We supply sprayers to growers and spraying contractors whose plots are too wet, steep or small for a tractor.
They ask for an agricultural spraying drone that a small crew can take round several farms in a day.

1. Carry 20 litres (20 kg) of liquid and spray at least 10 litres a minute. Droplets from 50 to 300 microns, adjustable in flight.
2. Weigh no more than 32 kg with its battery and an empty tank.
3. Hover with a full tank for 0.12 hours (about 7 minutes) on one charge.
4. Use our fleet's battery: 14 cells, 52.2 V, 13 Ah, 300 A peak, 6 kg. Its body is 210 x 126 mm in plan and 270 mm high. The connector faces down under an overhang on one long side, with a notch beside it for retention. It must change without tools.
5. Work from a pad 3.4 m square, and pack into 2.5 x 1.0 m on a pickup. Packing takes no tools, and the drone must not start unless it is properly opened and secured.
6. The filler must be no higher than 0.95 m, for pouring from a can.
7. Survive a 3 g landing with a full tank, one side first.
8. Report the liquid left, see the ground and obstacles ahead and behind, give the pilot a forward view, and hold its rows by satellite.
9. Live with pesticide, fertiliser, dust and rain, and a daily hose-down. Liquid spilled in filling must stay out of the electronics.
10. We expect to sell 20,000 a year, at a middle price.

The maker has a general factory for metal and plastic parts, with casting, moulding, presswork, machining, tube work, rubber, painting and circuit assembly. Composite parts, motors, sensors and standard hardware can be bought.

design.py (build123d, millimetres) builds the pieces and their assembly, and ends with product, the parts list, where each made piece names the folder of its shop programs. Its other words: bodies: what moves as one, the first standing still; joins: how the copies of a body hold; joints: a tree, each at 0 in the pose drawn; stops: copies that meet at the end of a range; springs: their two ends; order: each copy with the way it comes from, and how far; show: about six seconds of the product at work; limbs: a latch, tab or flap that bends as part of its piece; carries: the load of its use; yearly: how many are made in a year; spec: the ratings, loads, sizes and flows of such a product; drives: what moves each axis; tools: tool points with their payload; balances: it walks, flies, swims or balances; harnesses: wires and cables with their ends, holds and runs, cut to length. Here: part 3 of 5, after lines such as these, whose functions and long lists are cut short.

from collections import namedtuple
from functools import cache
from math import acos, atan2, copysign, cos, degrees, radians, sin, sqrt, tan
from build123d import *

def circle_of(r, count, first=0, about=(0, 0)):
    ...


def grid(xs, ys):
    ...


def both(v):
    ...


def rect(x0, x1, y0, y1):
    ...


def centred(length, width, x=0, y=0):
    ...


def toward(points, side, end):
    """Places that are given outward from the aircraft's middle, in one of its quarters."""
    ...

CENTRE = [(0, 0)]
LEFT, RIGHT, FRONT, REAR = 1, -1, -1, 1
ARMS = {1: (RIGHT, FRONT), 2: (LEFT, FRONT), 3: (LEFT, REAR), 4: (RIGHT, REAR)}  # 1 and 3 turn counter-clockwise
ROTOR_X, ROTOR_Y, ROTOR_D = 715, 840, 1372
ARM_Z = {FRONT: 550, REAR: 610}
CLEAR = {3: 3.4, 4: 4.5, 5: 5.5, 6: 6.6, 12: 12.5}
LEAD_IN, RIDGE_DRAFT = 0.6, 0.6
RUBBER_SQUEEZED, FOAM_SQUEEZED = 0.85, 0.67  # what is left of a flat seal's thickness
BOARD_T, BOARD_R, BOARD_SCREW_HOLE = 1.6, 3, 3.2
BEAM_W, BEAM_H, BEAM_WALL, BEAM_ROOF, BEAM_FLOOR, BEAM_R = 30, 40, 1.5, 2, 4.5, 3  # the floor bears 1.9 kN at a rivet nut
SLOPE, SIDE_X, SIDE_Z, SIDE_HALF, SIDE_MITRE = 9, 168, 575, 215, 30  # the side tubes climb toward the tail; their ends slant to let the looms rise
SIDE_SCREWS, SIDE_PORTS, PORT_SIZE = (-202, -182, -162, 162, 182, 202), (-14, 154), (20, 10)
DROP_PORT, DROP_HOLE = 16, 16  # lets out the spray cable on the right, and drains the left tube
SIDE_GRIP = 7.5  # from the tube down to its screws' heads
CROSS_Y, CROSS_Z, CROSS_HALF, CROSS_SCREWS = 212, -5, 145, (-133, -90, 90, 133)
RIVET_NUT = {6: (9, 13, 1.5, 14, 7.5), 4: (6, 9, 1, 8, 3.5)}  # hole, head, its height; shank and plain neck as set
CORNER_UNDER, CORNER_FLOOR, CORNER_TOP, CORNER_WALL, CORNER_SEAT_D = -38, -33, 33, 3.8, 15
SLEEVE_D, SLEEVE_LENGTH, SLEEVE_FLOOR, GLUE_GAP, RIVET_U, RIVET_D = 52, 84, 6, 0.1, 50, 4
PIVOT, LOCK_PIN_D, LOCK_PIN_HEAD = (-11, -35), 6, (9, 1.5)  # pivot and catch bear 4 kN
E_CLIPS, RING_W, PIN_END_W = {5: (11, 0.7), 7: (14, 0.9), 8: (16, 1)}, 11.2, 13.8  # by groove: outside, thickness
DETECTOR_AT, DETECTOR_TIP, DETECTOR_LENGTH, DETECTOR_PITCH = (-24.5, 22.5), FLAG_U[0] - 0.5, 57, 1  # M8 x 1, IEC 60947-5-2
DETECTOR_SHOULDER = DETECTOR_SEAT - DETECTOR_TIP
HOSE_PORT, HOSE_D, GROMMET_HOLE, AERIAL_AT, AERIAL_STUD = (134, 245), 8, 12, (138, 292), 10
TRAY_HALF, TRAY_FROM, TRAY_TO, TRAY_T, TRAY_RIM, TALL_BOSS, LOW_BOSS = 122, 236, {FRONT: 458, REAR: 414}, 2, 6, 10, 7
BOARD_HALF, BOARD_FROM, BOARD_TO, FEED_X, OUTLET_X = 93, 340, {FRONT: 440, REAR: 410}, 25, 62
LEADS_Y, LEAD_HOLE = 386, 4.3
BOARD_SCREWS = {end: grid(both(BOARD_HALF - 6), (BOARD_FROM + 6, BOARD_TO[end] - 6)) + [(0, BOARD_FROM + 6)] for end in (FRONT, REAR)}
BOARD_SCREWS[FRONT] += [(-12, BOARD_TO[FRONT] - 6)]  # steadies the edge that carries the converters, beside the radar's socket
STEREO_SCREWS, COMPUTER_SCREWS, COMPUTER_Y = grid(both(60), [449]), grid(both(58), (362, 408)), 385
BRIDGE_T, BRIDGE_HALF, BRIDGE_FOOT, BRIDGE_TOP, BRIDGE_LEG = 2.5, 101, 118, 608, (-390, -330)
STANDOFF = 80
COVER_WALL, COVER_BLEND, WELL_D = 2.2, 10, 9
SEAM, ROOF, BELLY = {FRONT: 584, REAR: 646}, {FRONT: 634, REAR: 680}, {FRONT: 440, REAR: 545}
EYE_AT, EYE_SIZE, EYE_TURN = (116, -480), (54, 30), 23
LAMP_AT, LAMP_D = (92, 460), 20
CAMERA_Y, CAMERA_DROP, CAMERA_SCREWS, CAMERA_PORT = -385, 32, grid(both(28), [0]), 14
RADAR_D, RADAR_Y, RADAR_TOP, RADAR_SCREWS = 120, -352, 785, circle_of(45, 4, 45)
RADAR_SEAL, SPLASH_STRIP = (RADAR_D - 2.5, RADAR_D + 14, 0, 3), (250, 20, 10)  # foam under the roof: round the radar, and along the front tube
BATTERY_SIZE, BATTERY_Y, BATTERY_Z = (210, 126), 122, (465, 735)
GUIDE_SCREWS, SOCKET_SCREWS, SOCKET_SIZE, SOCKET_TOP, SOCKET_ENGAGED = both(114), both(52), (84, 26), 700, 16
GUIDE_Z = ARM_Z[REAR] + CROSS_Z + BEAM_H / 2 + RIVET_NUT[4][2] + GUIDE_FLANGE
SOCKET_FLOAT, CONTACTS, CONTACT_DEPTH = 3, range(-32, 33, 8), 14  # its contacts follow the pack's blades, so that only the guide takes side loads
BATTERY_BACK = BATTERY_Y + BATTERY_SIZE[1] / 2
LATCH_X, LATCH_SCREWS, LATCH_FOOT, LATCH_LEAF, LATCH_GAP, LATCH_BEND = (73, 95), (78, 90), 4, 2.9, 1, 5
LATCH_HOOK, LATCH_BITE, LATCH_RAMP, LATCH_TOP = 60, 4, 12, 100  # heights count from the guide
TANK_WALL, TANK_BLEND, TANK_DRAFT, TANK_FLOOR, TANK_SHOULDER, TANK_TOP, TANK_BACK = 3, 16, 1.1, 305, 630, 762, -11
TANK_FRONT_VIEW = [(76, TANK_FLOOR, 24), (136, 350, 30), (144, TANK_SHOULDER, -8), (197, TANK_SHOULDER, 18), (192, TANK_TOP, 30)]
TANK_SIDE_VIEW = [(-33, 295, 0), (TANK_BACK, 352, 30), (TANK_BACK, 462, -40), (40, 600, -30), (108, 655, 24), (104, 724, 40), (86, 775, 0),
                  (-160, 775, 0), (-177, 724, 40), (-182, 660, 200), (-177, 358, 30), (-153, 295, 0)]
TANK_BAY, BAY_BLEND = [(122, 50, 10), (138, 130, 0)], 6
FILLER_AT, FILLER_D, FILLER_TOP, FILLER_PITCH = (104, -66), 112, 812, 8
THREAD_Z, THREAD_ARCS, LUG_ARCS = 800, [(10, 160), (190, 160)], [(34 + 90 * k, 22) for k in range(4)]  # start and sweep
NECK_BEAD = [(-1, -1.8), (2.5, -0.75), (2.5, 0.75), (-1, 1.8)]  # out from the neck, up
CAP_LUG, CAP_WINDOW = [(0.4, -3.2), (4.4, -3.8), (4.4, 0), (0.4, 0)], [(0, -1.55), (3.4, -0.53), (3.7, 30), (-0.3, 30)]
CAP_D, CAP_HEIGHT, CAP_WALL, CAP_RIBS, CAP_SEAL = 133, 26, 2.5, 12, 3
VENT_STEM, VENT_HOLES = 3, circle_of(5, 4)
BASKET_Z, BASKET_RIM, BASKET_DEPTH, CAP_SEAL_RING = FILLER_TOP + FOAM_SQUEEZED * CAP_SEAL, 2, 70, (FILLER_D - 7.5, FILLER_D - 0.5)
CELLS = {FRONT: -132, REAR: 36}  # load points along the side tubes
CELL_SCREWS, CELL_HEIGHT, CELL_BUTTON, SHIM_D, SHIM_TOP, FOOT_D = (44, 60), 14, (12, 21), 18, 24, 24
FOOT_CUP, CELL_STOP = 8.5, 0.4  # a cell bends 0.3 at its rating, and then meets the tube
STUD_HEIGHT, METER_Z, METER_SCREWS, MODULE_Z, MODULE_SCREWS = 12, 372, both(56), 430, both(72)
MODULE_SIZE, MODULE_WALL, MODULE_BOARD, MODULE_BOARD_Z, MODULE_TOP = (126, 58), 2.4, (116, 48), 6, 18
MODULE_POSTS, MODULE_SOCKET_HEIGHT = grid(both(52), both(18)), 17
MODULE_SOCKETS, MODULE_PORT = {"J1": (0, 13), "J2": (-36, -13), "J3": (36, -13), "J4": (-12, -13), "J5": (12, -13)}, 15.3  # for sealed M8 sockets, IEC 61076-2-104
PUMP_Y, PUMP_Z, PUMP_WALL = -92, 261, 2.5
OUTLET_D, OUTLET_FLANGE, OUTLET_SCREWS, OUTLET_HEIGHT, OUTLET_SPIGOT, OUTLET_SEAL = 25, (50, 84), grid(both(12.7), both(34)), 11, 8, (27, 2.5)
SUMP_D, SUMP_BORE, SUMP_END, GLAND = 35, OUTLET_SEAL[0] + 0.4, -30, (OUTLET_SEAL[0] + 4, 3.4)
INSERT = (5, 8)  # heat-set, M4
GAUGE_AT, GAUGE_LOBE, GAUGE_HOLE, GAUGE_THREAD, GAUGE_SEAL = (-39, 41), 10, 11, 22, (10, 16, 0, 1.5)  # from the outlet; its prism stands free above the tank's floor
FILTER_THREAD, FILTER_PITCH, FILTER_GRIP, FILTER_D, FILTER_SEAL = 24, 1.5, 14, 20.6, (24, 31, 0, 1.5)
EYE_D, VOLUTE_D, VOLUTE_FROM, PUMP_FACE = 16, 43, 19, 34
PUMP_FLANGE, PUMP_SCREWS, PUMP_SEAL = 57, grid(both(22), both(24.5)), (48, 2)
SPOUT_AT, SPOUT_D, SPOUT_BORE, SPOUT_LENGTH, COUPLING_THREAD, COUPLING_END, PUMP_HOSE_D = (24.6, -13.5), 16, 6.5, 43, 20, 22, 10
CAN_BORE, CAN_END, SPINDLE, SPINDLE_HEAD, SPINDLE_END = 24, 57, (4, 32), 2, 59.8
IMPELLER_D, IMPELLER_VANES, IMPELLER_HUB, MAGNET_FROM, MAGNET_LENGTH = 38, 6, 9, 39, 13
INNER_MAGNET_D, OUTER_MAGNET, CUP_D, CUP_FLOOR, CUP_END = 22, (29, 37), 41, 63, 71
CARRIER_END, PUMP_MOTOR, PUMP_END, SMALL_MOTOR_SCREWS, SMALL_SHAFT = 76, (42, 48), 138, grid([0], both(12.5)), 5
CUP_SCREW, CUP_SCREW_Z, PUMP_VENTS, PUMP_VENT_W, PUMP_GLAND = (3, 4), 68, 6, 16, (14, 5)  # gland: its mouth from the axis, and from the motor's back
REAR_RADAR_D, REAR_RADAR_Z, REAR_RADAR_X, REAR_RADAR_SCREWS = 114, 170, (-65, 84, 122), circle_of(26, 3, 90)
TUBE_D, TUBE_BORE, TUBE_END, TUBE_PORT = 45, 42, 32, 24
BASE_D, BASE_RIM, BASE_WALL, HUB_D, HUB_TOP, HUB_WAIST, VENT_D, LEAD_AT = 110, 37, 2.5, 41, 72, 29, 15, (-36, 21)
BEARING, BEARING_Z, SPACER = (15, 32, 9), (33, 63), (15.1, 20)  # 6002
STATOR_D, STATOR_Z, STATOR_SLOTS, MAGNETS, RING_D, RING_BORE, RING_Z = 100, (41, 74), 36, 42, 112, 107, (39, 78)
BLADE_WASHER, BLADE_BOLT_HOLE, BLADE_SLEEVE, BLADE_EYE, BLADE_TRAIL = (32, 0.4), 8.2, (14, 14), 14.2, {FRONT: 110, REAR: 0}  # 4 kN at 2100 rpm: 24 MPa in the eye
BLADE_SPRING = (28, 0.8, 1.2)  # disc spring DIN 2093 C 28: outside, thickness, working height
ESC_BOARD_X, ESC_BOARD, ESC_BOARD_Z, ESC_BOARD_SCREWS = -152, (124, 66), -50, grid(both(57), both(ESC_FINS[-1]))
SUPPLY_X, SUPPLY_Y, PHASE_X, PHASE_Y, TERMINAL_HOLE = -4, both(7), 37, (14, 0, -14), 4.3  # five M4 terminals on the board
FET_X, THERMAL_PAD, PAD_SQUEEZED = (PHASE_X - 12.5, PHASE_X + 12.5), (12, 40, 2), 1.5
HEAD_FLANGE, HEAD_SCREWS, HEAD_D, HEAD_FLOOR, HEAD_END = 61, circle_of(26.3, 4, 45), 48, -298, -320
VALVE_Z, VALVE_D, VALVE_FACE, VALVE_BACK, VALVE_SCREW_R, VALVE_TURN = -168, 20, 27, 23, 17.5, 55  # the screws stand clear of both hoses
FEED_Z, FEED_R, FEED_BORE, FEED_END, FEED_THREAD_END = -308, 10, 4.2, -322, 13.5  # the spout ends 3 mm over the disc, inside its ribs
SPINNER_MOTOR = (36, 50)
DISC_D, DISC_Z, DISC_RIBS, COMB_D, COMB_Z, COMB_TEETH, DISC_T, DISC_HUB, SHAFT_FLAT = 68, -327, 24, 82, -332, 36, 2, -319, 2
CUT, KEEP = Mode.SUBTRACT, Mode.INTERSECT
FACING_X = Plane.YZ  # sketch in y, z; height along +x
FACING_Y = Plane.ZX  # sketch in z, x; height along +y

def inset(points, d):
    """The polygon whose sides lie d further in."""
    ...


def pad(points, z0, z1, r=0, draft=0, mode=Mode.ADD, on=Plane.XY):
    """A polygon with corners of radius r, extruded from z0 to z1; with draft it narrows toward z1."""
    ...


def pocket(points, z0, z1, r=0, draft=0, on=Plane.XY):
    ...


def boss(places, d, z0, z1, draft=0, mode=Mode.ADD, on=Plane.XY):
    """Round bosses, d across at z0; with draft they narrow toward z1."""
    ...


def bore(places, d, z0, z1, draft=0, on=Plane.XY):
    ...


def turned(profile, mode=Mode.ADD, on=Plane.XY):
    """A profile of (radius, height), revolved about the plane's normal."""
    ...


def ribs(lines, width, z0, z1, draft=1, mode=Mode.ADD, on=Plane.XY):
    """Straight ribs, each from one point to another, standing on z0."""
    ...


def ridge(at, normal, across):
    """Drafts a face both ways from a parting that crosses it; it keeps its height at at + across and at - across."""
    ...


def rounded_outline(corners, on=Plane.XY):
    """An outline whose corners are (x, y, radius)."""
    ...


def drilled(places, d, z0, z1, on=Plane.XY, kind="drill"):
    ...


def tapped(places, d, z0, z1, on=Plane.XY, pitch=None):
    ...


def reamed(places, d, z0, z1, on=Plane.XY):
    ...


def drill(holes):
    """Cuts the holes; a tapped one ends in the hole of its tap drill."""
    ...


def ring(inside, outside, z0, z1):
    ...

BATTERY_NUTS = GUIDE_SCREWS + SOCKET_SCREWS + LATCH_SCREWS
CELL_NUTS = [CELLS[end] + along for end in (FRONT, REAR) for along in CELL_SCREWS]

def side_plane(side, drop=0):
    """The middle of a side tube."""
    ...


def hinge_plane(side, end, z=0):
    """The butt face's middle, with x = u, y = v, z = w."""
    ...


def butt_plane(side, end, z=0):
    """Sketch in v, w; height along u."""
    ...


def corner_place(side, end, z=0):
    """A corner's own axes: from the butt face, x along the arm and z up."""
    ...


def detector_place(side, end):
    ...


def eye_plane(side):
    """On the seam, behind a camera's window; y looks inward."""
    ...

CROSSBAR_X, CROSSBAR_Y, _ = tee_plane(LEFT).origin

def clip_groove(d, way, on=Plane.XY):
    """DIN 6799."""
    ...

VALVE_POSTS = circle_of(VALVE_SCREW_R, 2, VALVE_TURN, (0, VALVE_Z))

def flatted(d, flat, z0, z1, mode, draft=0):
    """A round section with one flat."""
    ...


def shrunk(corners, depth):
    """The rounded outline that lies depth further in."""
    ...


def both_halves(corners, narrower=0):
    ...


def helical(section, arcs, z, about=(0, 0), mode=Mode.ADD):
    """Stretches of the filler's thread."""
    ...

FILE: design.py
@cache
def tank_body(depth=0, neck=FILLER_TOP):
    """The tank's skin, or the room that lies depth within it; it is widest at the parting, through the filler."""
    with BuildPart() as body:
        loft([rounded_outline(shrunk(both_halves(TANK_FRONT_VIEW, abs(y) * tan(radians(TANK_DRAFT))), depth), Plane.XZ.offset(y - FILLER_AT[1])) for y in (-200, 0, 200)], ruled=True)
        ends = extrude(rounded_outline(shrunk(TANK_SIDE_VIEW, depth), FACING_X), 250, both=True, mode=Mode.PRIVATE)
        bay = extrude(rounded_outline(shrunk(both_halves(TANK_BAY), -depth)), FILLER_TOP, mode=Mode.PRIVATE)
        for tool, mode, blend in ((ends, KEEP, TANK_BLEND), (bay, CUT, BAY_BLEND)):
            add(tool, mode=mode)
            fillet(body.edges(Select.NEW), blend - depth)
        boss([FILLER_AT], FILLER_D - 2 * depth, TANK_TOP - 30, neck)
        fillet(body.edges(Select.NEW), 1.5 + depth)
        if not depth:
            helical(NECK_BEAD, THREAD_ARCS, THREAD_Z, FILLER_AT)
    return body.part


TANK_HOLES = [hole for (x, y), d in (((0, 0), OUTLET_D), (GAUGE_AT, GAUGE_HOLE)) for hole in drilled([(x, PUMP_Y + y)], d, TANK_FLOOR, TANK_FLOOR + 12)]


def make_tank():
    with BuildPart() as tank:
        add(tank_body())
        add(tank_body(TANK_WALL), mode=CUT)
        drill(TANK_HOLES)
    return tank.part


def cell_plane(side, end):
    """Under a load cell's button, on its seat; y runs toward its fixed end."""
    return Plane(side_plane(side).location * Pos(0, CELLS[end], BEAM_H / 2 + RIVET_NUT[4][2]))


def foot_face(end):
    """The tank's shoulder, seen from a load cell."""
    return Plane(cell_plane(LEFT, end).location.inverse() * Pos(SIDE_X, CELLS[end], TANK_SHOULDER))


def tank_foot(end):
    with BuildPart() as foot:
        boss(CENTRE, FOOT_D, SHIM_TOP - FOOT_CUP, 70, -1)
        split(bisect_by=foot_face(end), keep=Keep.BOTTOM)
        bore(CENTRE, SHIM_D, SHIM_TOP, SHIM_TOP - FOOT_CUP, -3)
        bore(CENTRE, FOOT_D - 5, SHIM_TOP + 2.5, 70, -1)
    return foot.part


def make_front_tank_foot():
    return tank_foot(FRONT)


def make_rear_tank_foot():
    return tank_foot(REAR)


def make_cell_shim():
    """Rubber cap between a load cell's button and the tank's foot."""
    with BuildPart() as shim:
        boss(CENTRE, SHIM_D, SHIM_TOP, SHIM_TOP - 8, -3)
        bore(CENTRE, 0.97 * CELL_BUTTON[0], SHIM_TOP - 8, CELL_BUTTON[1])
    return shim.part


def make_tank_stud():
    with BuildPart() as stud:
        boss(CENTRE, 20, 0, 2.5, 3)
        boss(CENTRE, 10, 2.5, STUD_HEIGHT, 1)
        bore(CENTRE, 3.3, STUD_HEIGHT, 1.5, 0.6)
    return stud.part


CAP_Z = BASKET_Z + BASKET_RIM + FOAM_SQUEEZED * CAP_SEAL
CAP_BORE = FILLER_D + 6

def cap_windows(mode):
    """Over each lug, outside the seal: the mould reaches through them."""
    helical(CAP_WINDOW, [(start - 1, turn + 2) for start, turn in LUG_ARCS], THREAD_Z - CAP_Z, mode=mode)


def make_filler_cap():
    """z = 0 is the underside of its crown."""
    skirt = CAP_WALL - CAP_HEIGHT
    with BuildPart() as cap:
        boss(CENTRE, CAP_D - 4, skirt, CAP_WALL, 2)
        fillet(cap.faces().sort_by(Axis.Z)[-1].edges(), 4)
        ribs(zip(circle_of(CAP_D / 2 - 5, CAP_RIBS), circle_of(CAP_D / 2, CAP_RIBS)), 5, skirt, -2, 2)
        bore(CENTRE, CAP_BORE, 0, skirt, -1)
        boss(CENTRE, CAP_SEAL_RING[0] + 0.5, 0, -0.6 * CAP_SEAL)  # the seal is stretched over this ring, which also ends its squeeze
        bore(CENTRE, CAP_SEAL_RING[0] - 2.5, -CAP_SEAL, 0, 1)
        helical(CAP_LUG, LUG_ARCS, THREAD_Z - CAP_Z)  # four lugs in place of a full thread
        cap_windows(CUT)
        bore(CENTRE, VENT_STEM, 0, CAP_WALL)
        bore(VENT_HOLES, 2.5, 0, CAP_WALL)  # 12 L/min of air at 2 mbar
    return cap.part


def make_cap_seal():
    return ring(*CAP_SEAL_RING, 0, CAP_SEAL)


def make_filler_strainer():
    """A basket that hangs by its rim in the neck."""
    mouth = FILLER_D - 2 * TANK_WALL - 1
    with BuildPart() as basket:
        boss(CENTRE, FILLER_D - 1, BASKET_RIM, 0, 2)
        boss(CENTRE, mouth, 0, -BASKET_DEPTH, 6)
        bore(CENTRE, mouth - 2.8, BASKET_RIM, 1.6 - BASKET_DEPTH, 6)
        ribs([((x, y * 2), (x, y * sqrt(40 ** 2 - x * x))) for x in range(-36, 37, 4) for y in (1, -1)], 1.4, 1.6 - BASKET_DEPTH, -BASKET_DEPTH, 3, CUT)
    return basket.part


OUTLET_HOLES = tapped([GAUGE_AT], 10, -OUTLET_HEIGHT, 3)


@cache
def outlet_flange_moulding():
    spigot, end = OUTLET_SEAL[0], -OUTLET_HEIGHT - OUTLET_SPIGOT
    with BuildPart() as flange:
        pad(centred(*OUTLET_FLANGE), 0, -TANK_WALL, 12, 2)
        pad(rect(GAUGE_AT[0] - GAUGE_LOBE, 0, GAUGE_AT[1] - GAUGE_LOBE, GAUGE_AT[1] + GAUGE_LOBE), 0, -TANK_WALL, GAUGE_LOBE - 1, 2)
        boss([GAUGE_AT], 17, -TANK_WALL, -OUTLET_HEIGHT, 1)
        boss(OUTLET_SCREWS, 10.4, -TANK_WALL, -OUTLET_HEIGHT, 1)
        ribs([((0.42 * x, 0.42 * y), (x, y)) for x, y in OUTLET_SCREWS], 2.4, -TANK_WALL, 1 - OUTLET_HEIGHT)
        boss(CENTRE, SUMP_D, -TANK_WALL, -OUTLET_HEIGHT, 1)
        boss(CENTRE, spigot + 0.04, -OUTLET_HEIGHT, end, 0.6)
        chamfer(flange.faces().sort_by(Axis.Z)[0].edges(), LEAD_IN)
        turned([(0, 0), (spigot / 2 + 1, 0), (spigot / 2 + 0.5, 4 - OUTLET_HEIGHT), (FILTER_D / 2 + 0.2, 1 - OUTLET_HEIGHT), (FILTER_D / 2 + 0.1, end), (0, end)], CUT)
        bore(OUTLET_SCREWS, INSERT[0] - 0.12, -OUTLET_HEIGHT, -1.5, 0.55)
        bore([GAUGE_AT], 8.2, -OUTLET_HEIGHT, 0, 0.6)
    return flange.part


def make_outlet_flange():
    """Welded under the tank's floor, so that no screw passes the wall. The pump head is screwed to its inserts, and sealed on its spigot; its lobe seats the empty-tank gauge."""
    with BuildPart() as flange:
        add(outlet_flange_moulding())
        drill(OUTLET_HOLES)
    return flange.part


# ---------------------------------------------------------------- pumps
HEAD_TOP = TANK_FLOOR - OUTLET_HEIGHT - PUMP_Z
HEAD_PLATE, SUMP_FLOOR = 3.5, -12
FILTER_SEAT = SUMP_END - RUBBER_SQUEEZED * FILTER_SEAL[3]
GAUGE_SEAT = HEAD_TOP - RUBBER_SQUEEZED * GAUGE_SEAL[3]
SPOUTS = grid([SPOUT_AT[1]], both(SPOUT_AT[0]))
PUMP_HEAD_HOLES = (tapped(SPOUTS, 10, SPOUT_LENGTH, SPOUT_LENGTH - COUPLING_THREAD - 2.5, FACING_Y)
                   + tapped(CENTRE, FILTER_THREAD, SUMP_END, SUMP_FLOOR + 3, pitch=FILTER_PITCH))
SEAL_GROOVE = (PUMP_SEAL[0] / 2 - 0.2, PUMP_SEAL[0] / 2 + 2.5, PUMP_FACE - 1.55, PUMP_FACE)


def pump_plane(side, origin=(0, 0, 0)):
    return Plane(origin, (0, side, 0), (side, 0, 0))


def volute(side, mode):
    on = pump_plane(side)
    boss(CENTRE, VOLUTE_D, PUMP_FACE, VOLUTE_FROM, 1, mode, on)
    boss(CENTRE, EYE_D, VOLUTE_FROM, 0, 1, mode, on)
    turned(rect(*SEAL_GROOVE), mode, on)
    boss(PUMP_SCREWS, CLEAR[3], PUMP_FACE, PUMP_FACE - HEAD_PLATE - 1, 0, mode, on)


def sump(mode):
    boss(CENTRE, GLAND[0], HEAD_TOP, HEAD_TOP - GLAND[1], 0.6, mode)
    boss(CENTRE, GLAND[0] + 2 * LEAD_IN, HEAD_TOP, HEAD_TOP - GLAND[1], 20, mode)  # leads the O-ring in, ISO 3601-2
    boss(CENTRE, SUMP_BORE, HEAD_TOP, SUMP_FLOOR, 0.6, mode)
    boss(CENTRE, FILTER_THREAD - FILTER_PITCH - 0.2, SUMP_FLOOR, SUMP_END, 0.6, mode)
    boss(OUTLET_SCREWS, CLEAR[4], HEAD_TOP, HEAD_TOP - HEAD_PLATE - 1, 0, mode)


@cache
def pump_head_moulding():
    with BuildPart() as head:
        neck = FILTER_SEAL[1] / 2
        turned([(0, HEAD_TOP), (SUMP_D / 2, HEAD_TOP), (SUMP_D / 2, HEAD_TOP - 6), (SUMP_BORE / 2 + PUMP_WALL, HEAD_TOP - 8), (neck, SUMP_END), (0, SUMP_END)])
        with BuildPart():
            pad(centred(*OUTLET_FLANGE), HEAD_TOP - 2 * HEAD_PLATE, HEAD_TOP, 12)
            ridge((0, 0, HEAD_TOP - HEAD_PLATE), (0, 0, -1), (0, OUTLET_SCREWS[0][1], 0))
            for side in (LEFT, RIGHT):
                ridge((side * (OUTLET_FLANGE[0] / 2 - 0.1), 0, 0), (side, 0, 0), (0, 1, 0))
        boss(CENTRE, EYE_D + 2 * PUMP_WALL, *both(VOLUTE_FROM), on=FACING_X)
        for side in (LEFT, RIGHT):
            on, spout = pump_plane(side), [(SPOUT_AT[1], side * SPOUT_AT[0])]
            with BuildPart():
                boss(CENTRE, VOLUTE_D + 2 * PUMP_WALL, 0, PUMP_FACE, on=on)
                ridge((side * (VOLUTE_FROM - PUMP_WALL), 0, 0), (-side, 0, 0), (0, 1, 0))
            with BuildPart():
                pad(centred(PUMP_FLANGE, PUMP_FLANGE), 0, PUMP_FACE, 5, on=on)
                ridge((side * (PUMP_FACE - HEAD_PLATE), 0, 0), (-side, 0, 0), (0, PUMP_SCREWS[0][0], 0))
                for way in (1, -1):
                    ridge((0, 0, way * (PUMP_FLANGE / 2 - 0.1)), (0, 0, way), (0, 1, 0))
            boss(spout, SPOUT_D, 0, SPOUT_LENGTH, 0.6, on=FACING_Y)
            volute(side, CUT)
            bore(spout, 8.2, SPOUT_LENGTH, 2, 0.6, FACING_Y)
        sump(CUT)
    return head.part


def make_pump_head():
    """The tank's sump, with a volute to each side."""
    with BuildPart() as head:
        add(pump_head_moulding())
        drill(PUMP_HEAD_HOLES)
    return head.part


def pump_flange(layer):
    """One of the three flanges that the pump's four screws stack on the head."""
    z = PUMP_FACE + layer * PUMP_WALL
    pad(centred(PUMP_FLANGE, PUMP_FLANGE), z, z + PUMP_WALL, 5, 2)
    bore(PUMP_SCREWS, CLEAR[3], z, z + PUMP_WALL)
    return z


def make_pump_can():
    """The closed shell between the two magnet rings; it holds the spindle."""
    with BuildPart() as can:
        z = pump_flange(0)
        boss(CENTRE, CAN_BORE + 3.2, z, CAN_END, 0.6)
        bore(CENTRE, CAN_BORE, z, CAN_END - 2, 0.6)
        boss(CENTRE, 8, CAN_END - 2, MAGNET_FROM + MAGNET_LENGTH + 0.3, 2)
        boss(CENTRE, 8, CAN_END, CAN_END + 5, 2)
        bore(CENTRE, SPINDLE[0] + 0.04, z, SPINDLE_END)
    return can.part


IMPELLER_HOLES = reamed(CENTRE, SPINDLE[0] + 0.1, MAGNET_FROM + MAGNET_LENGTH, VOLUTE_FROM + 7)


@cache
def impeller_moulding():
    back = PUMP_FACE - 2
    with BuildPart() as impeller:
        boss(CENTRE, IMPELLER_D, back, back - 2, 2)
        ribs(zip(circle_of(7, IMPELLER_VANES), circle_of(IMPELLER_D / 2 - 0.5, IMPELLER_VANES)), 2, back - 2, VOLUTE_FROM + 0.8)
        boss(CENTRE, IMPELLER_HUB + 2.5, back, MAGNET_FROM, 1)
        flatted(IMPELLER_HUB, IMPELLER_HUB / 2 - 0.8, MAGNET_FROM, MAGNET_FROM + MAGNET_LENGTH, Mode.ADD, 0.5)
        bore(CENTRE, SPINDLE[0] - 0.2, CAN_END, VOLUTE_FROM, 0.6)
    return impeller.part


def make_impeller():
    with BuildPart() as impeller:
        add(impeller_moulding())
        drill(IMPELLER_HOLES)
    return impeller.part


CUP_HUB = 12
CUP_HOLES = tapped([(0, CUP_SCREW_Z)], CUP_SCREW[0], CUP_HUB / 2, 0.8, FACING_X)
CARRIER_HOLES = drilled([(0, CUP_SCREW_Z)], 5, CUP_D / 2 + 4, CUP_D / 2 - 2, FACING_X)  # for the set screw's key


def make_magnet_cup():
    """Steel return ring of the outer magnets; it slips on the motor's shaft, and a set screw bears on the flat."""
    with BuildPart() as cup:
        boss(CENTRE, CUP_D, MAGNET_FROM, CUP_FLOOR + 2)
        boss(CENTRE, CUP_HUB, CUP_FLOOR + 2, CUP_END)
        bore(CENTRE, OUTER_MAGNET[1] + 0.06, MAGNET_FROM, MAGNET_FROM + MAGNET_LENGTH)
        bore(CENTRE, OUTER_MAGNET[1] + 1.06, MAGNET_FROM, MAGNET_FROM + 0.5, 45)
        bore(CENTRE, OUTER_MAGNET[1] - 1.5, MAGNET_FROM, CUP_FLOOR)
        bore(CENTRE, SMALL_SHAFT, CUP_FLOOR, CUP_END)
        drill(CUP_HOLES)
    return cup.part


@cache
def motor_carrier_moulding():
    with BuildPart() as carrier:
        z = pump_flange(1)
        boss(CENTRE, CUP_D + 8, z, CARRIER_END, 0.7)
        bore(CENTRE, CUP_D + 3.6, z, CARRIER_END - PUMP_WALL, 0.7)
        bore(CENTRE, 12, z, CARRIER_END)
        bore(SMALL_MOTOR_SCREWS, CLEAR[3], z, CARRIER_END)
    return carrier.part


def make_motor_carrier():
    with BuildPart() as carrier:
        add(motor_carrier_moulding())
        drill(CARRIER_HOLES)
    return carrier.part


COVER_ROOM = (CENTRE, CUP_D + 8.2, PUMP_FACE + 2 * PUMP_WALL)


def pump_vents():
    ribs(zip(circle_of(21, PUMP_VENTS), circle_of(30, PUMP_VENTS)), PUMP_VENT_W + 1, PUMP_END, CARRIER_END + 2, mode=CUT)


def make_pump_cover():
    """A cage: it keeps stalks off the sealed motor, and lets the downwash reach it."""
    with BuildPart() as cover:
        z = pump_flange(2)
        boss(CENTRE, CUP_D + 12.4, z, PUMP_END, 1)
        fillet(cover.faces().sort_by(Axis.Z)[-1].edges(), 1.5)
        bore(*COVER_ROOM, PUMP_END - PUMP_WALL, 1)
        pump_vents()
    return cover.part


MODULE_EARS = grid(MODULE_SCREWS, [0])


def make_spray_module_base():
    """Its tongue locates the cover, which is welded on over the tested board."""
    tongue = inset(centred(*MODULE_SIZE), MODULE_WALL)
    with BuildPart() as base:
        pad(centred(*MODULE_SIZE), 0, MODULE_WALL, 6, 2)
        pad(centred(2 * MODULE_SCREWS[0] + 16, 18), 0, MODULE_WALL, 7, 2)
        pad(tongue, MODULE_WALL, MODULE_WALL + 2, 4, 1.5)
        pocket(inset(tongue, 1.4), MODULE_WALL + 2, MODULE_WALL, 2.6, 1.5)
        boss(MODULE_POSTS, 5, MODULE_WALL, MODULE_BOARD_Z, 1)
        boss(MODULE_POSTS, BOARD_SCREW_HOLE - 0.2, MODULE_BOARD_Z, MODULE_BOARD_Z + 2 * BOARD_T, 1)
        bore(MODULE_EARS, CLEAR[4], 0, MODULE_WALL)
    return base.part


def make_spray_module_cover():
    """Its posts clamp the board on the base; each socket's O-ring closes its hole."""
    roof = MODULE_TOP - MODULE_WALL
    with BuildPart() as cover:
        pad(centred(*MODULE_SIZE), MODULE_WALL, MODULE_TOP, 6, 1.5)
        fillet(cover.faces().sort_by(Axis.Z)[-1].edges(), 2)
        pocket(inset(centred(*MODULE_SIZE), MODULE_WALL), MODULE_WALL, roof, 4, 1.5)
        boss(MODULE_POSTS, 7, roof, MODULE_BOARD_Z + BOARD_T, 1)
        bore(MODULE_POSTS, BOARD_SCREW_HOLE, MODULE_BOARD_Z, roof)
        bore(MODULE_SOCKETS.values(), MODULE_PORT, roof, MODULE_TOP)
    return cover.part


# ---------------------------------------------------------------- boards
def bare_board(plan, screws, *wire_holes):
    with BuildPart() as board:
        pad(plan, 0, BOARD_T, BOARD_R)
        for places, d in ((screws, BOARD_SCREW_HOLE), *wire_holes):
            bore(places, d, 0, BOARD_T)
    return board.part


def board_plan(end):
    return toward(rect(-BOARD_HALF, BOARD_HALF, BOARD_FROM, BOARD_TO[end]), LEFT, end), toward(BOARD_SCREWS[end], LEFT, end)


def make_cable_board():
    return bare_board(*board_plan(FRONT))


def make_power_board():
    return bare_board(*board_plan(REAR), (grid((-21, -7, 7, 21), [LEADS_Y]), LEAD_HOLE))


def make_controller_board():
    return bare_board(centred(*ESC_BOARD), ESC_BOARD_SCREWS, (grid([SUPPLY_X], SUPPLY_Y) + grid([PHASE_X], PHASE_Y), TERMINAL_HOLE))


def make_spray_board():
    return bare_board(centred(*MODULE_BOARD), MODULE_POSTS)


# ---------------------------------------------------------------- bought units, modelled to their outsides
def make_stator():
    """Wound stack on a spoked carrier."""
    low, high = STATOR_Z
    with BuildPart() as stator:
        with BuildSketch(Plane.XY.offset(low)):
            Circle(STATOR_D / 2)
            Circle(HUB_D / 2 + 0.02, mode=CUT)
            with PolarLocations(STATOR_D / 2, STATOR_SLOTS):
                Rectangle(3, 2, mode=CUT)
            with PolarLocations(29.5, 10):
                Circle(6, mode=CUT)
        extrude(amount=high - low)
        turned(rect(38, 48, low - 3, high + 3))  # windings
    return stator.part


def make_magnet_ring():
    with BuildPart() as rotor:
        turned(rect(RING_BORE / 2 + 0.02, RING_D / 2, *RING_Z))
        with BuildSketch(Plane.XY.offset(STATOR_Z[0])):
            with PolarLocations(STATOR_D / 2 + 2.3, MAGNETS):
                Rectangle(3.4, 6.4)
        extrude(amount=STATOR_Z[1] - STATOR_Z[0])
    return rotor.part


def make_bearing_inner():
    return ring(BEARING[0], 20.4, 0, BEARING[2])


def make_bearing_outer():
    with BuildPart() as outer:
        turned(rect(10.25, BEARING[1] / 2, 0, BEARING[2]))
        chamfer(outer.edges().filter_by(GeomType.CIRCLE).group_by(SortBy.RADIUS)[-1], 0.3)
    return outer.part


def small_motor(d, length, shaft):
    """Sealed brushless motor with its driver inside; the face is at z = 0 and the shaft points to -z."""
    with BuildPart() as motor:
        boss(CENTRE, d, 0, length)
        chamfer(motor.edges().filter_by(GeomType.CIRCLE), 1)
        boss(CENTRE, 11.8, 0, -2)
        bore(CENTRE, shaft + 0.06, -2, length - 5)
        bore(CENTRE, 18.2, 9, length - 9)
        bore(SMALL_MOTOR_SCREWS, 3, 0, 7)
    return motor.part


def make_atomizer_motor():
    return small_motor(*SPINNER_MOTOR, 8)


def make_atomizer_rotor():
    with BuildPart() as rotor:
        boss(CENTRE, 8, DISC_HUB - HEAD_FLOOR, SPINNER_MOTOR[1] - 6)
        boss(CENTRE, 17.6, 9.05, SPINNER_MOTOR[1] - 9.05)
        flatted(SMALL_SHAFT, SHAFT_FLAT, COMB_Z - 8 - HEAD_FLOOR, DISC_HUB - HEAD_FLOOR, Mode.ADD)
    return rotor.part


def make_pump_motor():
    """Its lead leaves sideways, through an angled gland."""
    back = PUMP_MOTOR[1]
    with BuildPart() as motor:
        add(small_motor(*PUMP_MOTOR, SMALL_SHAFT))
        pad(rect(-5, PUMP_GLAND[0], -5, 5), back, back + 2 * PUMP_GLAND[1], 2)
    return motor.part


def make_pump_rotor():
    with BuildPart() as rotor:
        flatted(SMALL_SHAFT - 0.02, SHAFT_FLAT, CUP_FLOOR - CARRIER_END, CUP_END - CARRIER_END, Mode.ADD)
        boss(CENTRE, SMALL_SHAFT - 0.02, CUP_END - CARRIER_END, PUMP_MOTOR[1] - 6)
        boss(CENTRE, 17.6, 9.05, PUMP_MOTOR[1] - 9.05)
    return rotor.part


def make_inner_magnet():
    with BuildPart() as magnet:
        boss(CENTRE, INNER_MAGNET_D, MAGNET_FROM, MAGNET_FROM + MAGNET_LENGTH)
        flatted(IMPELLER_HUB + 0.04, IMPELLER_HUB / 2 - 0.78, MAGNET_FROM, MAGNET_FROM + MAGNET_LENGTH, CUT)
    return magnet.part


def make_outer_magnet():
    with BuildPart() as magnet:
        turned(rect(OUTER_MAGNET[0] / 2, OUTER_MAGNET[1] / 2, MAGNET_FROM, MAGNET_FROM + MAGNET_LENGTH))
        chamfer(magnet.edges().filter_by(GeomType.CIRCLE), 0.5)
    return magnet.part


VALVE_INLET, VALVE_OUTLET = Plane((36, 0, VALVE_Z + 22), z_dir=(-1, 0, 3)), Plane((48, 9.5, VALVE_Z - 24), z_dir=(4, 0, -9))
ELBOW_BARB, ELBOW_TIP = Plane((46, 0, FEED_Z + 15), z_dir=(4, 0, 5)), FEED_THREAD_END + 2


def make_spray_valve():
    """Both hose ports are outside the rod; only its sealed socket faces in."""
    with BuildPart() as valve:
        boss([(0, VALVE_Z)], 28, VALVE_FACE, 54, on=FACING_X)
        fillet(valve.faces().sort_by(Axis.X)[-1].edges(), 5)
        boss([(0, VALVE_Z)], VALVE_D, VALVE_BACK, VALVE_FACE, on=FACING_X)
        with BuildSketch(FACING_X.offset(VALVE_FACE)):
            with Locations((0, VALVE_Z)):
                SlotOverall(2 * VALVE_SCREW_R + 10, 12, VALVE_TURN)
        extrude(amount=2.5)
        for mouth, length in ((VALVE_INLET, 14), (VALVE_OUTLET, 22)):
            boss(CENTRE, 11, -length, 0, on=mouth)
        bore(VALVE_POSTS, CLEAR[3], VALVE_FACE, VALVE_FACE + 3, on=FACING_X)
        bore([(0, VALVE_Z)], 6, 34, 47, on=FACING_X)
        bore([(VALVE_Z, 38)], 7, -3, 11.5, on=FACING_Y)
        for mouth, depth in ((VALVE_INLET, 23), (VALVE_OUTLET, 27)):
            bore(CENTRE, 4.4, 0, -depth, on=mouth)
    return valve.part


def make_feed_elbow():
    with BuildPart() as elbow:
        boss([(0, FEED_Z)], 8, ELBOW_TIP, 24, on=FACING_X)
        boss([(0, FEED_Z)], 13, 23, 39, on=FACING_X)
        boss(CENTRE, 10, -19, 0, on=ELBOW_BARB)
        bore([(0, FEED_Z)], 4.5, ELBOW_TIP, 36, on=FACING_X)
        bore(CENTRE, 4.4, -19, 0, on=ELBOW_BARB)
    return elbow.part


def make_arm_detector():
    with BuildPart() as barrel:
        boss(CENTRE, 8, -DETECTOR_LENGTH, 0)
        chamfer(barrel.edges().filter_by(GeomType.CIRCLE), 0.6)
        pad(circle_of(10 / sqrt(3), 6, 30), DETECTOR_SHOULDER, -2)
    return barrel.part


RADAR_FLANGE = ROOF[FRONT] - COVER_WALL - FOAM_SQUEEZED * RADAR_SEAL[3] - BRIDGE_TOP


def make_front_radar_base():
    with BuildPart() as base:
        boss(CENTRE, RADAR_D - 2, 0, ROOF[FRONT] + 12 - BRIDGE_TOP)
        boss(CENTRE, RADAR_SEAL[1], RADAR_FLANGE - 2, RADAR_FLANGE)
        bore(RADAR_SCREWS, 4, 0, 10)
        pocket(centred(12, 8), 0, 5)
    return base.part


def make_front_radar():
    with BuildPart() as radome:
        boss(CENTRE, RADAR_D, ROOF[FRONT] + 12 - BRIDGE_TOP, RADAR_TOP - BRIDGE_TOP, 0.7)
        fillet(radome.faces().sort_by(Axis.Z)[-1].edges(), 7)
    return radome.part


def make_rear_radar():
    with BuildPart() as radome:
        boss(CENTRE, REAR_RADAR_D, REAR_RADAR_X[1] - REAR_RADAR_X[2], REAR_RADAR_X[0] - REAR_RADAR_X[2], 0.7)
        fillet(radome.faces().sort_by(Axis.Z)[0].edges(), 7)
    return radome.part


def make_rear_radar_base():
    foot = REAR_RADAR_X[1] - REAR_RADAR_X[2]
    with BuildPart() as base:
        turned([(0, foot), (REAR_RADAR_D / 2 - 2, foot), (REAR_RADAR_D / 2 - 2, foot + 10), (40, foot + 16), (36, 0), (6, 0), (6, 8), (0, 8)])
        bore(REAR_RADAR_SCREWS, 4, 0, -10)
    return base.part


TRAY_Z = {end: ARM_Z[end] + CORNER_FLOOR for end in (FRONT, REAR)}
BOARD_Z = {end: TRAY_Z[end] + TALL_BOSS for end in (FRONT, REAR)}
EYE_Z, STEREO_BACK = SEAM[FRONT] - EYE_SIZE[1] / 2, -456


def eye_face(side):
    """The front of a stereo camera, looking out."""
    return Plane(eye_plane(side).location * Pos(0, -8, -EYE_SIZE[1] / 2) * Plane.XZ.location)


def make_stereo_module():
    """A stiff bar on two feet, with a camera at each end."""
    with BuildPart() as bar:
        pad(rect(-112, 112, STEREO_BACK - 18, STEREO_BACK), EYE_Z - 11, EYE_Z + 11, 4)
        for (x, y), side in zip(toward(STEREO_SCREWS, LEFT, FRONT), (LEFT, RIGHT)):
            pad(rect(x - 9, x + 9, STEREO_BACK - 5, STEREO_BACK - 1), BOARD_Z[FRONT], EYE_Z)
            pad(rect(x - 9, x + 9, STEREO_BACK - 5, y + 6), BOARD_Z[FRONT], BOARD_Z[FRONT] + 3)
            bore([(x, y)], CLEAR[4], BOARD_Z[FRONT], BOARD_Z[FRONT] + 3)
            pad(centred(EYE_SIZE[0] - 0.6, EYE_SIZE[1] - 0.6), -22, 0, 6, on=eye_face(side))
            pocket(centred(EYE_SIZE[0] - 8, EYE_SIZE[1] - 8), 0, -4, 7, 20, eye_face(side))
    return bar.part


def make_camera_lens():
    with BuildPart() as lens:
        boss(CENTRE, 16, 0, 4)
        fillet(lens.faces().sort_by(Axis.Z)[-1].edges(), 3)
    return lens.part


def make_spotlight():
    """Snaps into a round hole, behind a rubber bead."""
    r = LAMP_D / 2
    with BuildPart() as lamp:
        turned([(0, -16), (r - 2, -16), (r + 0.35, -COVER_WALL - 0.8), (r + 0.35, -COVER_WALL - 0.05), (r - 0.1, -COVER_WALL - 0.05), (r - 0.1, 0), (r + 2, 0), (r + 1, 3), (r - 4, 5), (0, 5.5)])
    return lamp.part


def make_camera_yoke():
    with BuildPart() as yoke:
        pad(centred(82, 50), 0, -7, 12)
        for way in (1, -1):
            pad([(-20, -4), (-15, -CAMERA_DROP - 15), (15, -CAMERA_DROP - 15), (20, -4)], way * 23, way * 38, 3, on=FACING_X)
        bore([(0, -CAMERA_DROP)], 8.1, -30, 30, on=FACING_X)
        bore(CAMERA_SCREWS, 4, 0, -10)
    return yoke.part


def make_camera_head():
    with BuildPart() as head:
        boss(CENTRE, 40, -22.9, 22.9, on=FACING_X)
        fillet(head.edges().filter_by(GeomType.CIRCLE), 5)
        boss(CENTRE, 8, -29, 29, on=FACING_X)
        boss(CENTRE, 20, 0, -22, on=FACING_Y)
        bore(CENTRE, 15, -22, -20.5, 30, FACING_Y)
    return head.part


COMPUTER_SIZE, COMPUTER_PORT_Z = (104, 70, 26), -17
COMPUTER_PORTS = {"link": 0, "rotors": -44, "camera": 44, "rtk1": 14, "rtk-1": -14, "radio1": 28, "radio-1": -28}  # along its rear face


def make_flight_computer():
    """Sealed case with two processors, two inertial units, barometer, positioning receiver and radio."""
    length, width, height = COMPUTER_SIZE
    with BuildPart() as case:
        pad(centred(length, width), 0, -height, 4)
        pad(centred(length + 24, width - 10), 0, -3, 5)
        ribs([((x, -28), (x, 28)) for x in range(-42, 43, 7)], 2, -height, -height - 4)
        bore([(x, COMPUTER_Y - y) for x, y in COMPUTER_SCREWS], CLEAR[4], 0, -3)
        bore([(COMPUTER_PORT_Z, x) for x in COMPUTER_PORTS.values()], 4, width / 2, width / 2 - 7, on=FACING_Y)
        pocket(centred(3.4, 9, COMPUTER_PORT_Z), -width / 2, 7 - width / 2, 1.5, on=FACING_Y)  # USB-C
    return case.part


def make_radio_antenna():
    with BuildPart() as aerial:
        turned([(0, AERIAL_STUD), (6, AERIAL_STUD), (6, 0), (8.5, 0), (8.5, -22), (6, -30), (5, -126), (3, -130), (0, -130)])
    return aerial.part


def make_rtk_antenna():
    with BuildPart() as aerial:
        turned([(0, -12), (6, -12), (6, 0), (21, 0), (20, 12), (15, 20), (15, 42), (21, 48), (19, 88), (15, 93), (0, 94)])
    return aerial.part


def make_battery():
    """Ribbed pack with a handle; its connector, under the overhang, slides over the socket."""
    plan, (low, high) = centred(*BATTERY_SIZE, 0, BATTERY_Y), BATTERY_Z
    with BuildPart() as pack:
        pad(plan, low, high, 10)
        chamfer(pack.faces().sort_by(Axis.Z)[0].edges(), 4)
        pad(centred(BATTERY_SIZE[0] + 14, 50, 0, BATTERY_Y + 22), GUIDE_Z, high - 10, 4)
        pad(rect(-70, 70, BATTERY_Y, CROSS_Y + 20), SOCKET_TOP - SOCKET_ENGAGED, high - 3, 8)
        pocket(inset(centred(*SOCKET_SIZE, 0, CROSS_Y), -SOCKET_FLOAT), SOCKET_TOP - SOCKET_ENGAGED, SOCKET_TOP + 1, 4)
        ribs([((x, -6), (x, 6)) for x in CONTACTS], 1.6, SOCKET_TOP + 1, SOCKET_TOP + 1 - CONTACT_DEPTH, 0, on=Plane((0, CROSS_Y)))
        sill, floor = GUIDE_Z + LATCH_HOOK, BATTERY_BACK - LATCH_BITE - 1
        pocket([(BATTERY_BACK, sill - 0.5), (floor, sill - 1.3), (floor, sill + LATCH_RAMP), (BATTERY_BACK, sill + LATCH_RAMP)], LATCH_X[0] - 1.5, LATCH_X[1] + 1.5, on=FACING_X)
        pad(rect(high - 10, high + 26, -66, 66), BATTERY_Y - 11, BATTERY_Y + 11, 9, on=FACING_Y)
        pocket(rect(high - 8, high + 16, -54, 54), BATTERY_Y - 30, BATTERY_Y + 30, 5, on=FACING_Y)
        ribs([((low + 15, x), (low + 85, x)) for x in range(-80, 81, 16)], 7, plan[2][1], plan[2][1] - 3, 5, CUT, FACING_Y)
    return pack.part


def make_battery_socket():
    with BuildPart() as socket:
        pad(centred(*SOCKET_SIZE), 0, SOCKET_TOP - GUIDE_Z, 4)
        chamfer(socket.faces().sort_by(Axis.Z)[-1].edges(), 2)
        pad(centred(2 * SOCKET_SCREWS[0] + 14, SOCKET_SIZE[1] - 2), 0, 4, 5)
        bore(grid(SOCKET_SCREWS, [0]), CLEAR[4], 0, 4)
        ribs([((x, -8), (x, 8)) for x in CONTACTS], 2, SOCKET_TOP - GUIDE_Z, SOCKET_TOP - GUIDE_Z - CONTACT_DEPTH, 0, CUT)
    return socket.part


CELL_END = CELL_SCREWS[1] + 8


def make_load_cell():
    with BuildPart() as cell:
        pad(rect(-10, 10, -10, CELL_END), 2, CELL_HEIGHT)
        pad(rect(-10, 10, CELL_SCREWS[0] - 8, CELL_END), 0, 2)
        bore(grid((16, 23), [CELL_HEIGHT / 2 + 1]), 8.5, -10, 10, on=FACING_X)
        boss(CENTRE, 8, 2, CELL_STOP - RIVET_NUT[4][2])  # overload stop, set with a feeler
        boss(CENTRE, CELL_BUTTON[0], CELL_HEIGHT, CELL_BUTTON[1])
        bore(grid([0], CELL_SCREWS), CLEAR[4], 0, CELL_HEIGHT)
    return cell.part


METER_SIZE, METER_PORT_Z, METER_OUTLETS, METER_REACH = (92, 50, 36), 20, {FRONT: -14, REAR: 14}, 14


def make_flow_meter():
    """Two channels, each with an inlet below and twin outlets at its side."""
    length, width, height = METER_SIZE
    with BuildPart() as meter:
        pad(centred(length, width), 0, height, 6)
        pad(centred(2 * METER_SCREWS[0] + 14, 14), 0, 3, 6)
        bore(grid(METER_SCREWS, [0]), CLEAR[4], 0, 3)
        boss(grid(METER_OUTLETS.values(), [METER_PORT_Z]), 14, *both(length / 2 + METER_REACH), on=FACING_X)
        boss(grid([METER_PORT_Z], both(SPOUT_AT[0])), 17, 0, -width / 2 - METER_REACH, on=FACING_Y)
        bore(grid([METER_PORT_Z], both(SPOUT_AT[0])), SPOUT_BORE, width / 2 - 6, -width / 2 - METER_REACH, on=FACING_Y)
        for side in (LEFT, RIGHT):
            bore(grid(METER_OUTLETS.values(), [METER_PORT_Z]), 6, side * SPOUT_AT[0], side * length, on=FACING_X)
    return meter.part


def make_level_gauge():
    with BuildPart() as gauge:
        turned([(0, -GAUGE_THREAD - 4), (4, -GAUGE_THREAD), (5, -GAUGE_THREAD), (5, 0), (0, 0)])
        pad(circle_of(8.5, 6), 0, 12)
    return gauge.part


def make_suction_filter():
    """The liquid enters its open top, so the dirt comes out with it; unscrewed, it drains the tank."""
    top = HEAD_TOP - OUTLET_SPIGOT + 4 - FILTER_SEAT
    with BuildPart() as plug:
        boss(CENTRE, FILTER_SEAL[1] + 1, 0, -3)
        pad(centred(8, 30), -3, -14, 3)
        boss(CENTRE, FILTER_THREAD, 0, FILTER_GRIP)
        boss(CENTRE, FILTER_D, FILTER_GRIP, top)
        bore(CENTRE, FILTER_D - 3, 0, top)
        ribs([circle_of(FILTER_D, 2, turn) for turn in (0, 90)], 11, FILTER_GRIP + 5, top - 6, 0, CUT)  # the mesh covers these windows
    return plug.part


def make_lock_pin():
    with BuildPart() as pin:
        boss(CENTRE, LOCK_PIN_D - 0.03, RING_W, -PIN_END_W)
        chamfer(pin.faces().sort_by(Axis.Z)[0].edges(), 0.5)
        boss(CENTRE, LOCK_PIN_HEAD[0], RING_W - 0.3, RING_W - 0.3 + LOCK_PIN_HEAD[1])
        clip_groove(5, -1)
    return pin.part


def make_blade_spring():
    """Its rim presses the blade between its washers, and so sets the fold's friction."""
    outside, thick, high = BLADE_SPRING
    with BuildPart() as spring:
        turned([(BLADE_EYE / 2, 0), (outside / 2, high - thick), (outside / 2, high), (BLADE_EYE / 2, thick)])
    return spring.part

def make_vent_valve():
    """Lets air in under its skirt, and no liquid out."""
    r = VENT_STEM / 2
    with BuildPart() as valve:
        turned([(0, -1.6), (3, -1.4), (8, -0.4), (8, 0), (r, 0), (r, CAP_WALL), (r + 0.6, CAP_WALL), (r - 0.5, CAP_WALL + 2), (0, CAP_WALL + 2)])
    return valve.part


def make_hose_coupling():
    with BuildPart() as coupling:
        boss(CENTRE, 16.6, 0, COUPLING_END)
        chamfer(coupling.faces().sort_by(Axis.Z)[-1].edges(), 1.5)
        pad(circle_of(17 / sqrt(3), 6), 0, 8)
        boss(CENTRE, 10, -COUPLING_THREAD, 0)
        bore(CENTRE, SPOUT_BORE, -COUPLING_THREAD, COUPLING_END)
    return coupling.part


def make_pump_spindle():
    """Its head takes the impeller's thrust."""
    with BuildPart() as spindle:
        add(dowel(*SPINDLE))
        boss(CENTRE, 2 * SPINDLE[0], 0, SPINDLE_HEAD)
    return spindle.part


def grommet(hole, cable, panel):
    with BuildPart() as rubber:
        r = hole / 2
        turned([(cable / 2, -2), (r - 0.5, -2), (r + 0.8, 0), (r, 0), (r, panel), (r + 2, panel), (r + 2, panel + 2), (cable / 2, panel + 2)])
    return rubber.part


def make_thermal_pad():
    with BuildPart() as gap_filler:
        pad(centred(*THERMAL_PAD[:2]), 0, -THERMAL_PAD[2])
    return gap_filler.part


# ---------------------------------------------------------------- standard parts
HEADS = {"ISO4762": {3: (5.5, 3, 2.5), 4: (7, 4, 3), 5: (8.5, 5, 4), 6: (10, 6, 5)},  # across, high, key
         "ISO7380": {3: (5.7, 1.65, 2), 4: (7.6, 2.2, 2.5), 5: (9.5, 2.75, 3), 6: (10.5, 3.3, 4), 8: (14, 4.4, 5)},
         "TAPPING": {2.9: (5.5, 2.4, 2), 4.2: (8, 3.4, 3)}}


def screw(standard, d, length):
    across, high, key = HEADS[standard][d]
    crown = [(across / 2, 0.15 * high), (0.45 * across, 0.4 * high), (0.28 * across, high)] if standard == "ISO7380" else [(across / 2, 0.85 * high), (0.44 * across, high)]
    point = 0.8 * d if standard == "TAPPING" else 0.12 * d
    with BuildPart() as fastener:
        turned([(0, -length), (d / 2 - point / 2, -length), (d / 2, point - length), (d / 2, 0), (across / 2, 0), *crown, (0, high)])
        pocket(circle_of(key / sqrt(3), 6), high, 0.4 * high)
    return fastener.part


SET_SCREW = (4, 8)


def set_screw(d, length):
    with BuildPart() as fastener:
        boss(CENTRE, d, 0, -length)
        chamfer(fastener.faces().sort_by(Axis.Z)[0].edges(), 0.11 * d)
        pocket(circle_of(d / 2 / sqrt(3), 6), 0, -0.4 * length)
    return fastener.part


def nut(d, flats, high, collar=0):
    with BuildPart() as fastener:
        pad(circle_of(flats / sqrt(3), 6), 0, high)
        if collar:
            boss(CENTRE, flats - 0.5, high, high + collar, 15)
        bore(CENTRE, d, 0, high + collar)
    return fastener.part


def dowel(d, length):
    with BuildPart() as pin:
        boss(CENTRE, d, 0, length)
        chamfer(pin.edges().filter_by(GeomType.CIRCLE), d / 10)
    return pin.part


def flanged(inside, body, length, flange, high):
    """A bush, rivet nut or clinch nut: its flange stands on z = 0, and its body goes down."""
    with BuildPart() as sleeve:
        turned([(inside / 2, high), (flange / 2, high), (flange / 2, 0), (body / 2, 0), (body / 2, 0.3 - length), (body / 2 - 0.3, -length), (inside / 2, -length)])
    return sleeve.part


def rivet_nut(d):
    hole, head, high, shank, neck = RIVET_NUT[d]
    with BuildPart() as fastener:
        add(flanged(d, hole, shank, head, high))
        bore(CENTRE, 1.2 * d, high, -neck)
    return fastener.part


def o_ring(inside, cord):
    with BuildPart() as seal:
        Torus((inside + cord) / 2, cord / 2)
    return seal.part


def make_blind_rivet():
    grip = (SLEEVE_D - TUBE_BORE) / 2 + 0.25
    with BuildPart() as rivet:
        turned([(0, -grip - 2.5), (2.2, -grip - 2.5), (2.9, -grip), (RIVET_D / 2, -grip), (RIVET_D / 2, 0), (4.2, 0), (4.2, 0.6), (2, 1.7), (0, 1.7)])
    return rivet.part


def e_clip(groove):
    outside, t = E_CLIPS[groove]
    with BuildPart() as clip:
        turned(rect(groove / 2, outside / 2, 0, t))
        pocket(rect(0, outside, *both(0.41 * groove)), 0, t)
    return clip.part


def make_standoff():
    with BuildPart() as post:
        pad(circle_of(7 / sqrt(3), 6), 0, STANDOFF)
        boss(CENTRE, 4, 0, -8)
        bore(CENTRE, 4, STANDOFF, STANDOFF - 12)
    return post.part


# ---------------------------------------------------------------- where each copy goes, on which body, and in which order
UP, DOWN = (0, 0, 1), (0, 0, -1)
HERE, OVER = Location(), Rot(180, 0, 0)
PLACES, BODIES, JOINS, JOINTS, STOPS, SPRINGS, LIMBS, DRIVES, ORDER = {}, {"frame": []}, [], [], [], [], [], [], []


def xyz(v):
    return [round(c, 4) + 0.0 for c in v]


def point(place, *at):
    return xyz((place * Pos(*at)).position)


def way(place, *along):
    return xyz((place * Pos(*along)).position - place.position)


def copy_at(name, place, body="frame"):
    PLACES.setdefault(name, []).append(place)
    BODIES.setdefault(body, []).append(f"{name}-{len(PLACES[name])}")
    return BODIES[body][-1]


def put(steps, name, place, comes=UP, travel=40, body="frame", **joined):
    """One copy, which comes from that way in its own coordinates; joined is, for instance, press=its seat."""
    copy = copy_at(name, place, body)
    steps.append({"put": [copy], "from": way(place, *comes), "travel": travel} if steps else {"put": [copy]})
    JOINS.extend([copy, other, join] for join, other in joined.items())
    return copy


def put_all(steps, name, on, places, z, turn=HERE, travel=25, body="frame", **joined):
    """Screws, nuts and the like at places of one face, in one step."""
    copies = [copy_at(name, on * Pos(x, y, z) * turn, body) for x, y in places]
    steps.append({"put": copies, "from": way(on * turn, *UP), "travel": travel})
    JOINS.extend([copy, other, join] for copy in copies for join, other in joined.items())
    return copies


def put_unit(steps, parts, place, comes=UP, travel=40):
    """The parts of one bought unit, as (name, body)."""
    copies = [copy_at(name, place, body) for name, body in parts]
    steps.append({"put": copies, "from": way(place, *comes), "travel": travel})
    return copies


def put_group(steps, name, built, comes, travel):
    steps += [{"group": name, "steps": built}, {"put": ["@" + name], "from": list(comes), "travel": travel}]


def hinge(name, on, place, **more):
    JOINTS.append({"name": name, "type": "hinge", "on": on, "moves": name, "at": point(place, 0, 0, 0), "axis": way(place, *UP), **more})


def arm_end(k):
    """On the tube's axis under rotor k, with x outward."""
    side, end = ARMS[k]
    return Plane((side * ROTOR_X, end * ROTOR_Y, ARM_Z[end]), hinge_plane(side, end).x_dir, UP).location


CORNER_NAME = {k: f"Corner {'front' if end == FRONT else 'rear'} {'left' if side == LEFT else 'right'}" for k, (side, end) in ARMS.items()}
TRAY_NAME, BOARD_NAME = {FRONT: "Front frame", REAR: "Rear frame"}, {FRONT: "Cable board", REAR: "Power board"}
CROSS_PLACE = {end: Pos(0, end * CROSS_Y, ARM_Z[end] + CROSS_Z) for end in (FRONT, REAR)}


def fit_frame():
    ORDER.append({"put": [copy_at(CORNER_NAME[k], corner_place(side, end, ARM_Z[end])) for k, (side, end) in ARMS.items()]})
    for side, name in ((LEFT, "left tube"), (RIGHT, "right tube")):
        steps, place = [], side_plane(side).location
        tube = put(steps, "Side tube", place)
        put_all(steps, "Rivet nut M6", place, grid([0], SIDE_SCREWS), -BEAM_H / 2, OVER, crimp=tube)  # each rivet nut folds to a collar behind the wall
        put_all(steps, "Rivet nut M4", place, grid([0], CELL_NUTS), BEAM_H / 2, crimp=tube)
        put_all(steps, "Tube grommet", place, [(0, DROP_PORT)], BEAM_FLOOR - BEAM_H / 2, OVER, snap=tube)
        put_group(ORDER, name, steps, UP, 140)
        put_all(ORDER, "Screw M6x22", place, grid([0], SIDE_SCREWS), -BEAM_H / 2 - SIDE_GRIP, OVER, 35)
    for end, name in ((FRONT, "Front tube"), (REAR, "Rear tube")):
        steps, place = [], CROSS_PLACE[end]
        tube = put(steps, name, place)
        put_all(steps, "Rivet nut M6", place, grid(CROSS_SCREWS, [0]), -BEAM_H / 2, OVER, crimp=tube)
        if end == REAR:
            put_all(steps, "Rivet nut M4", place, grid(BATTERY_NUTS, [0]), BEAM_H / 2, crimp=tube)
        put_group(ORDER, name.lower(), steps, UP, 80)
        put_all(ORDER, "Screw M6x30", place, grid(CROSS_SCREWS, [0]), CORNER_UNDER - CROSS_Z, OVER, 35)
    for k, (side, end) in ARMS.items():
        under = Pos(0, 0, ARM_Z[end] + CORNER_UNDER)
        put_all(ORDER, "Hose grommet", under, toward([HOSE_PORT], side, end), 0, snap=CORNER_NAME[k] + "-1")
        put_all(ORDER, "Arm detector", butt_plane(side, end, ARM_Z[end]).location, [detector_place(side, end)], DETECTOR_TIP, travel=50)
    put(ORDER, "Hose grommet", Pos(*AERIAL_AT, ARM_Z[REAR] + CORNER_UNDER), snap=CORNER_NAME[3] + "-1")


REAR_RADAR = Plane((REAR_RADAR_X[2], CROSSBAR_Y, REAR_RADAR_Z), (0, 1, 0), (1, 0, 0)).location
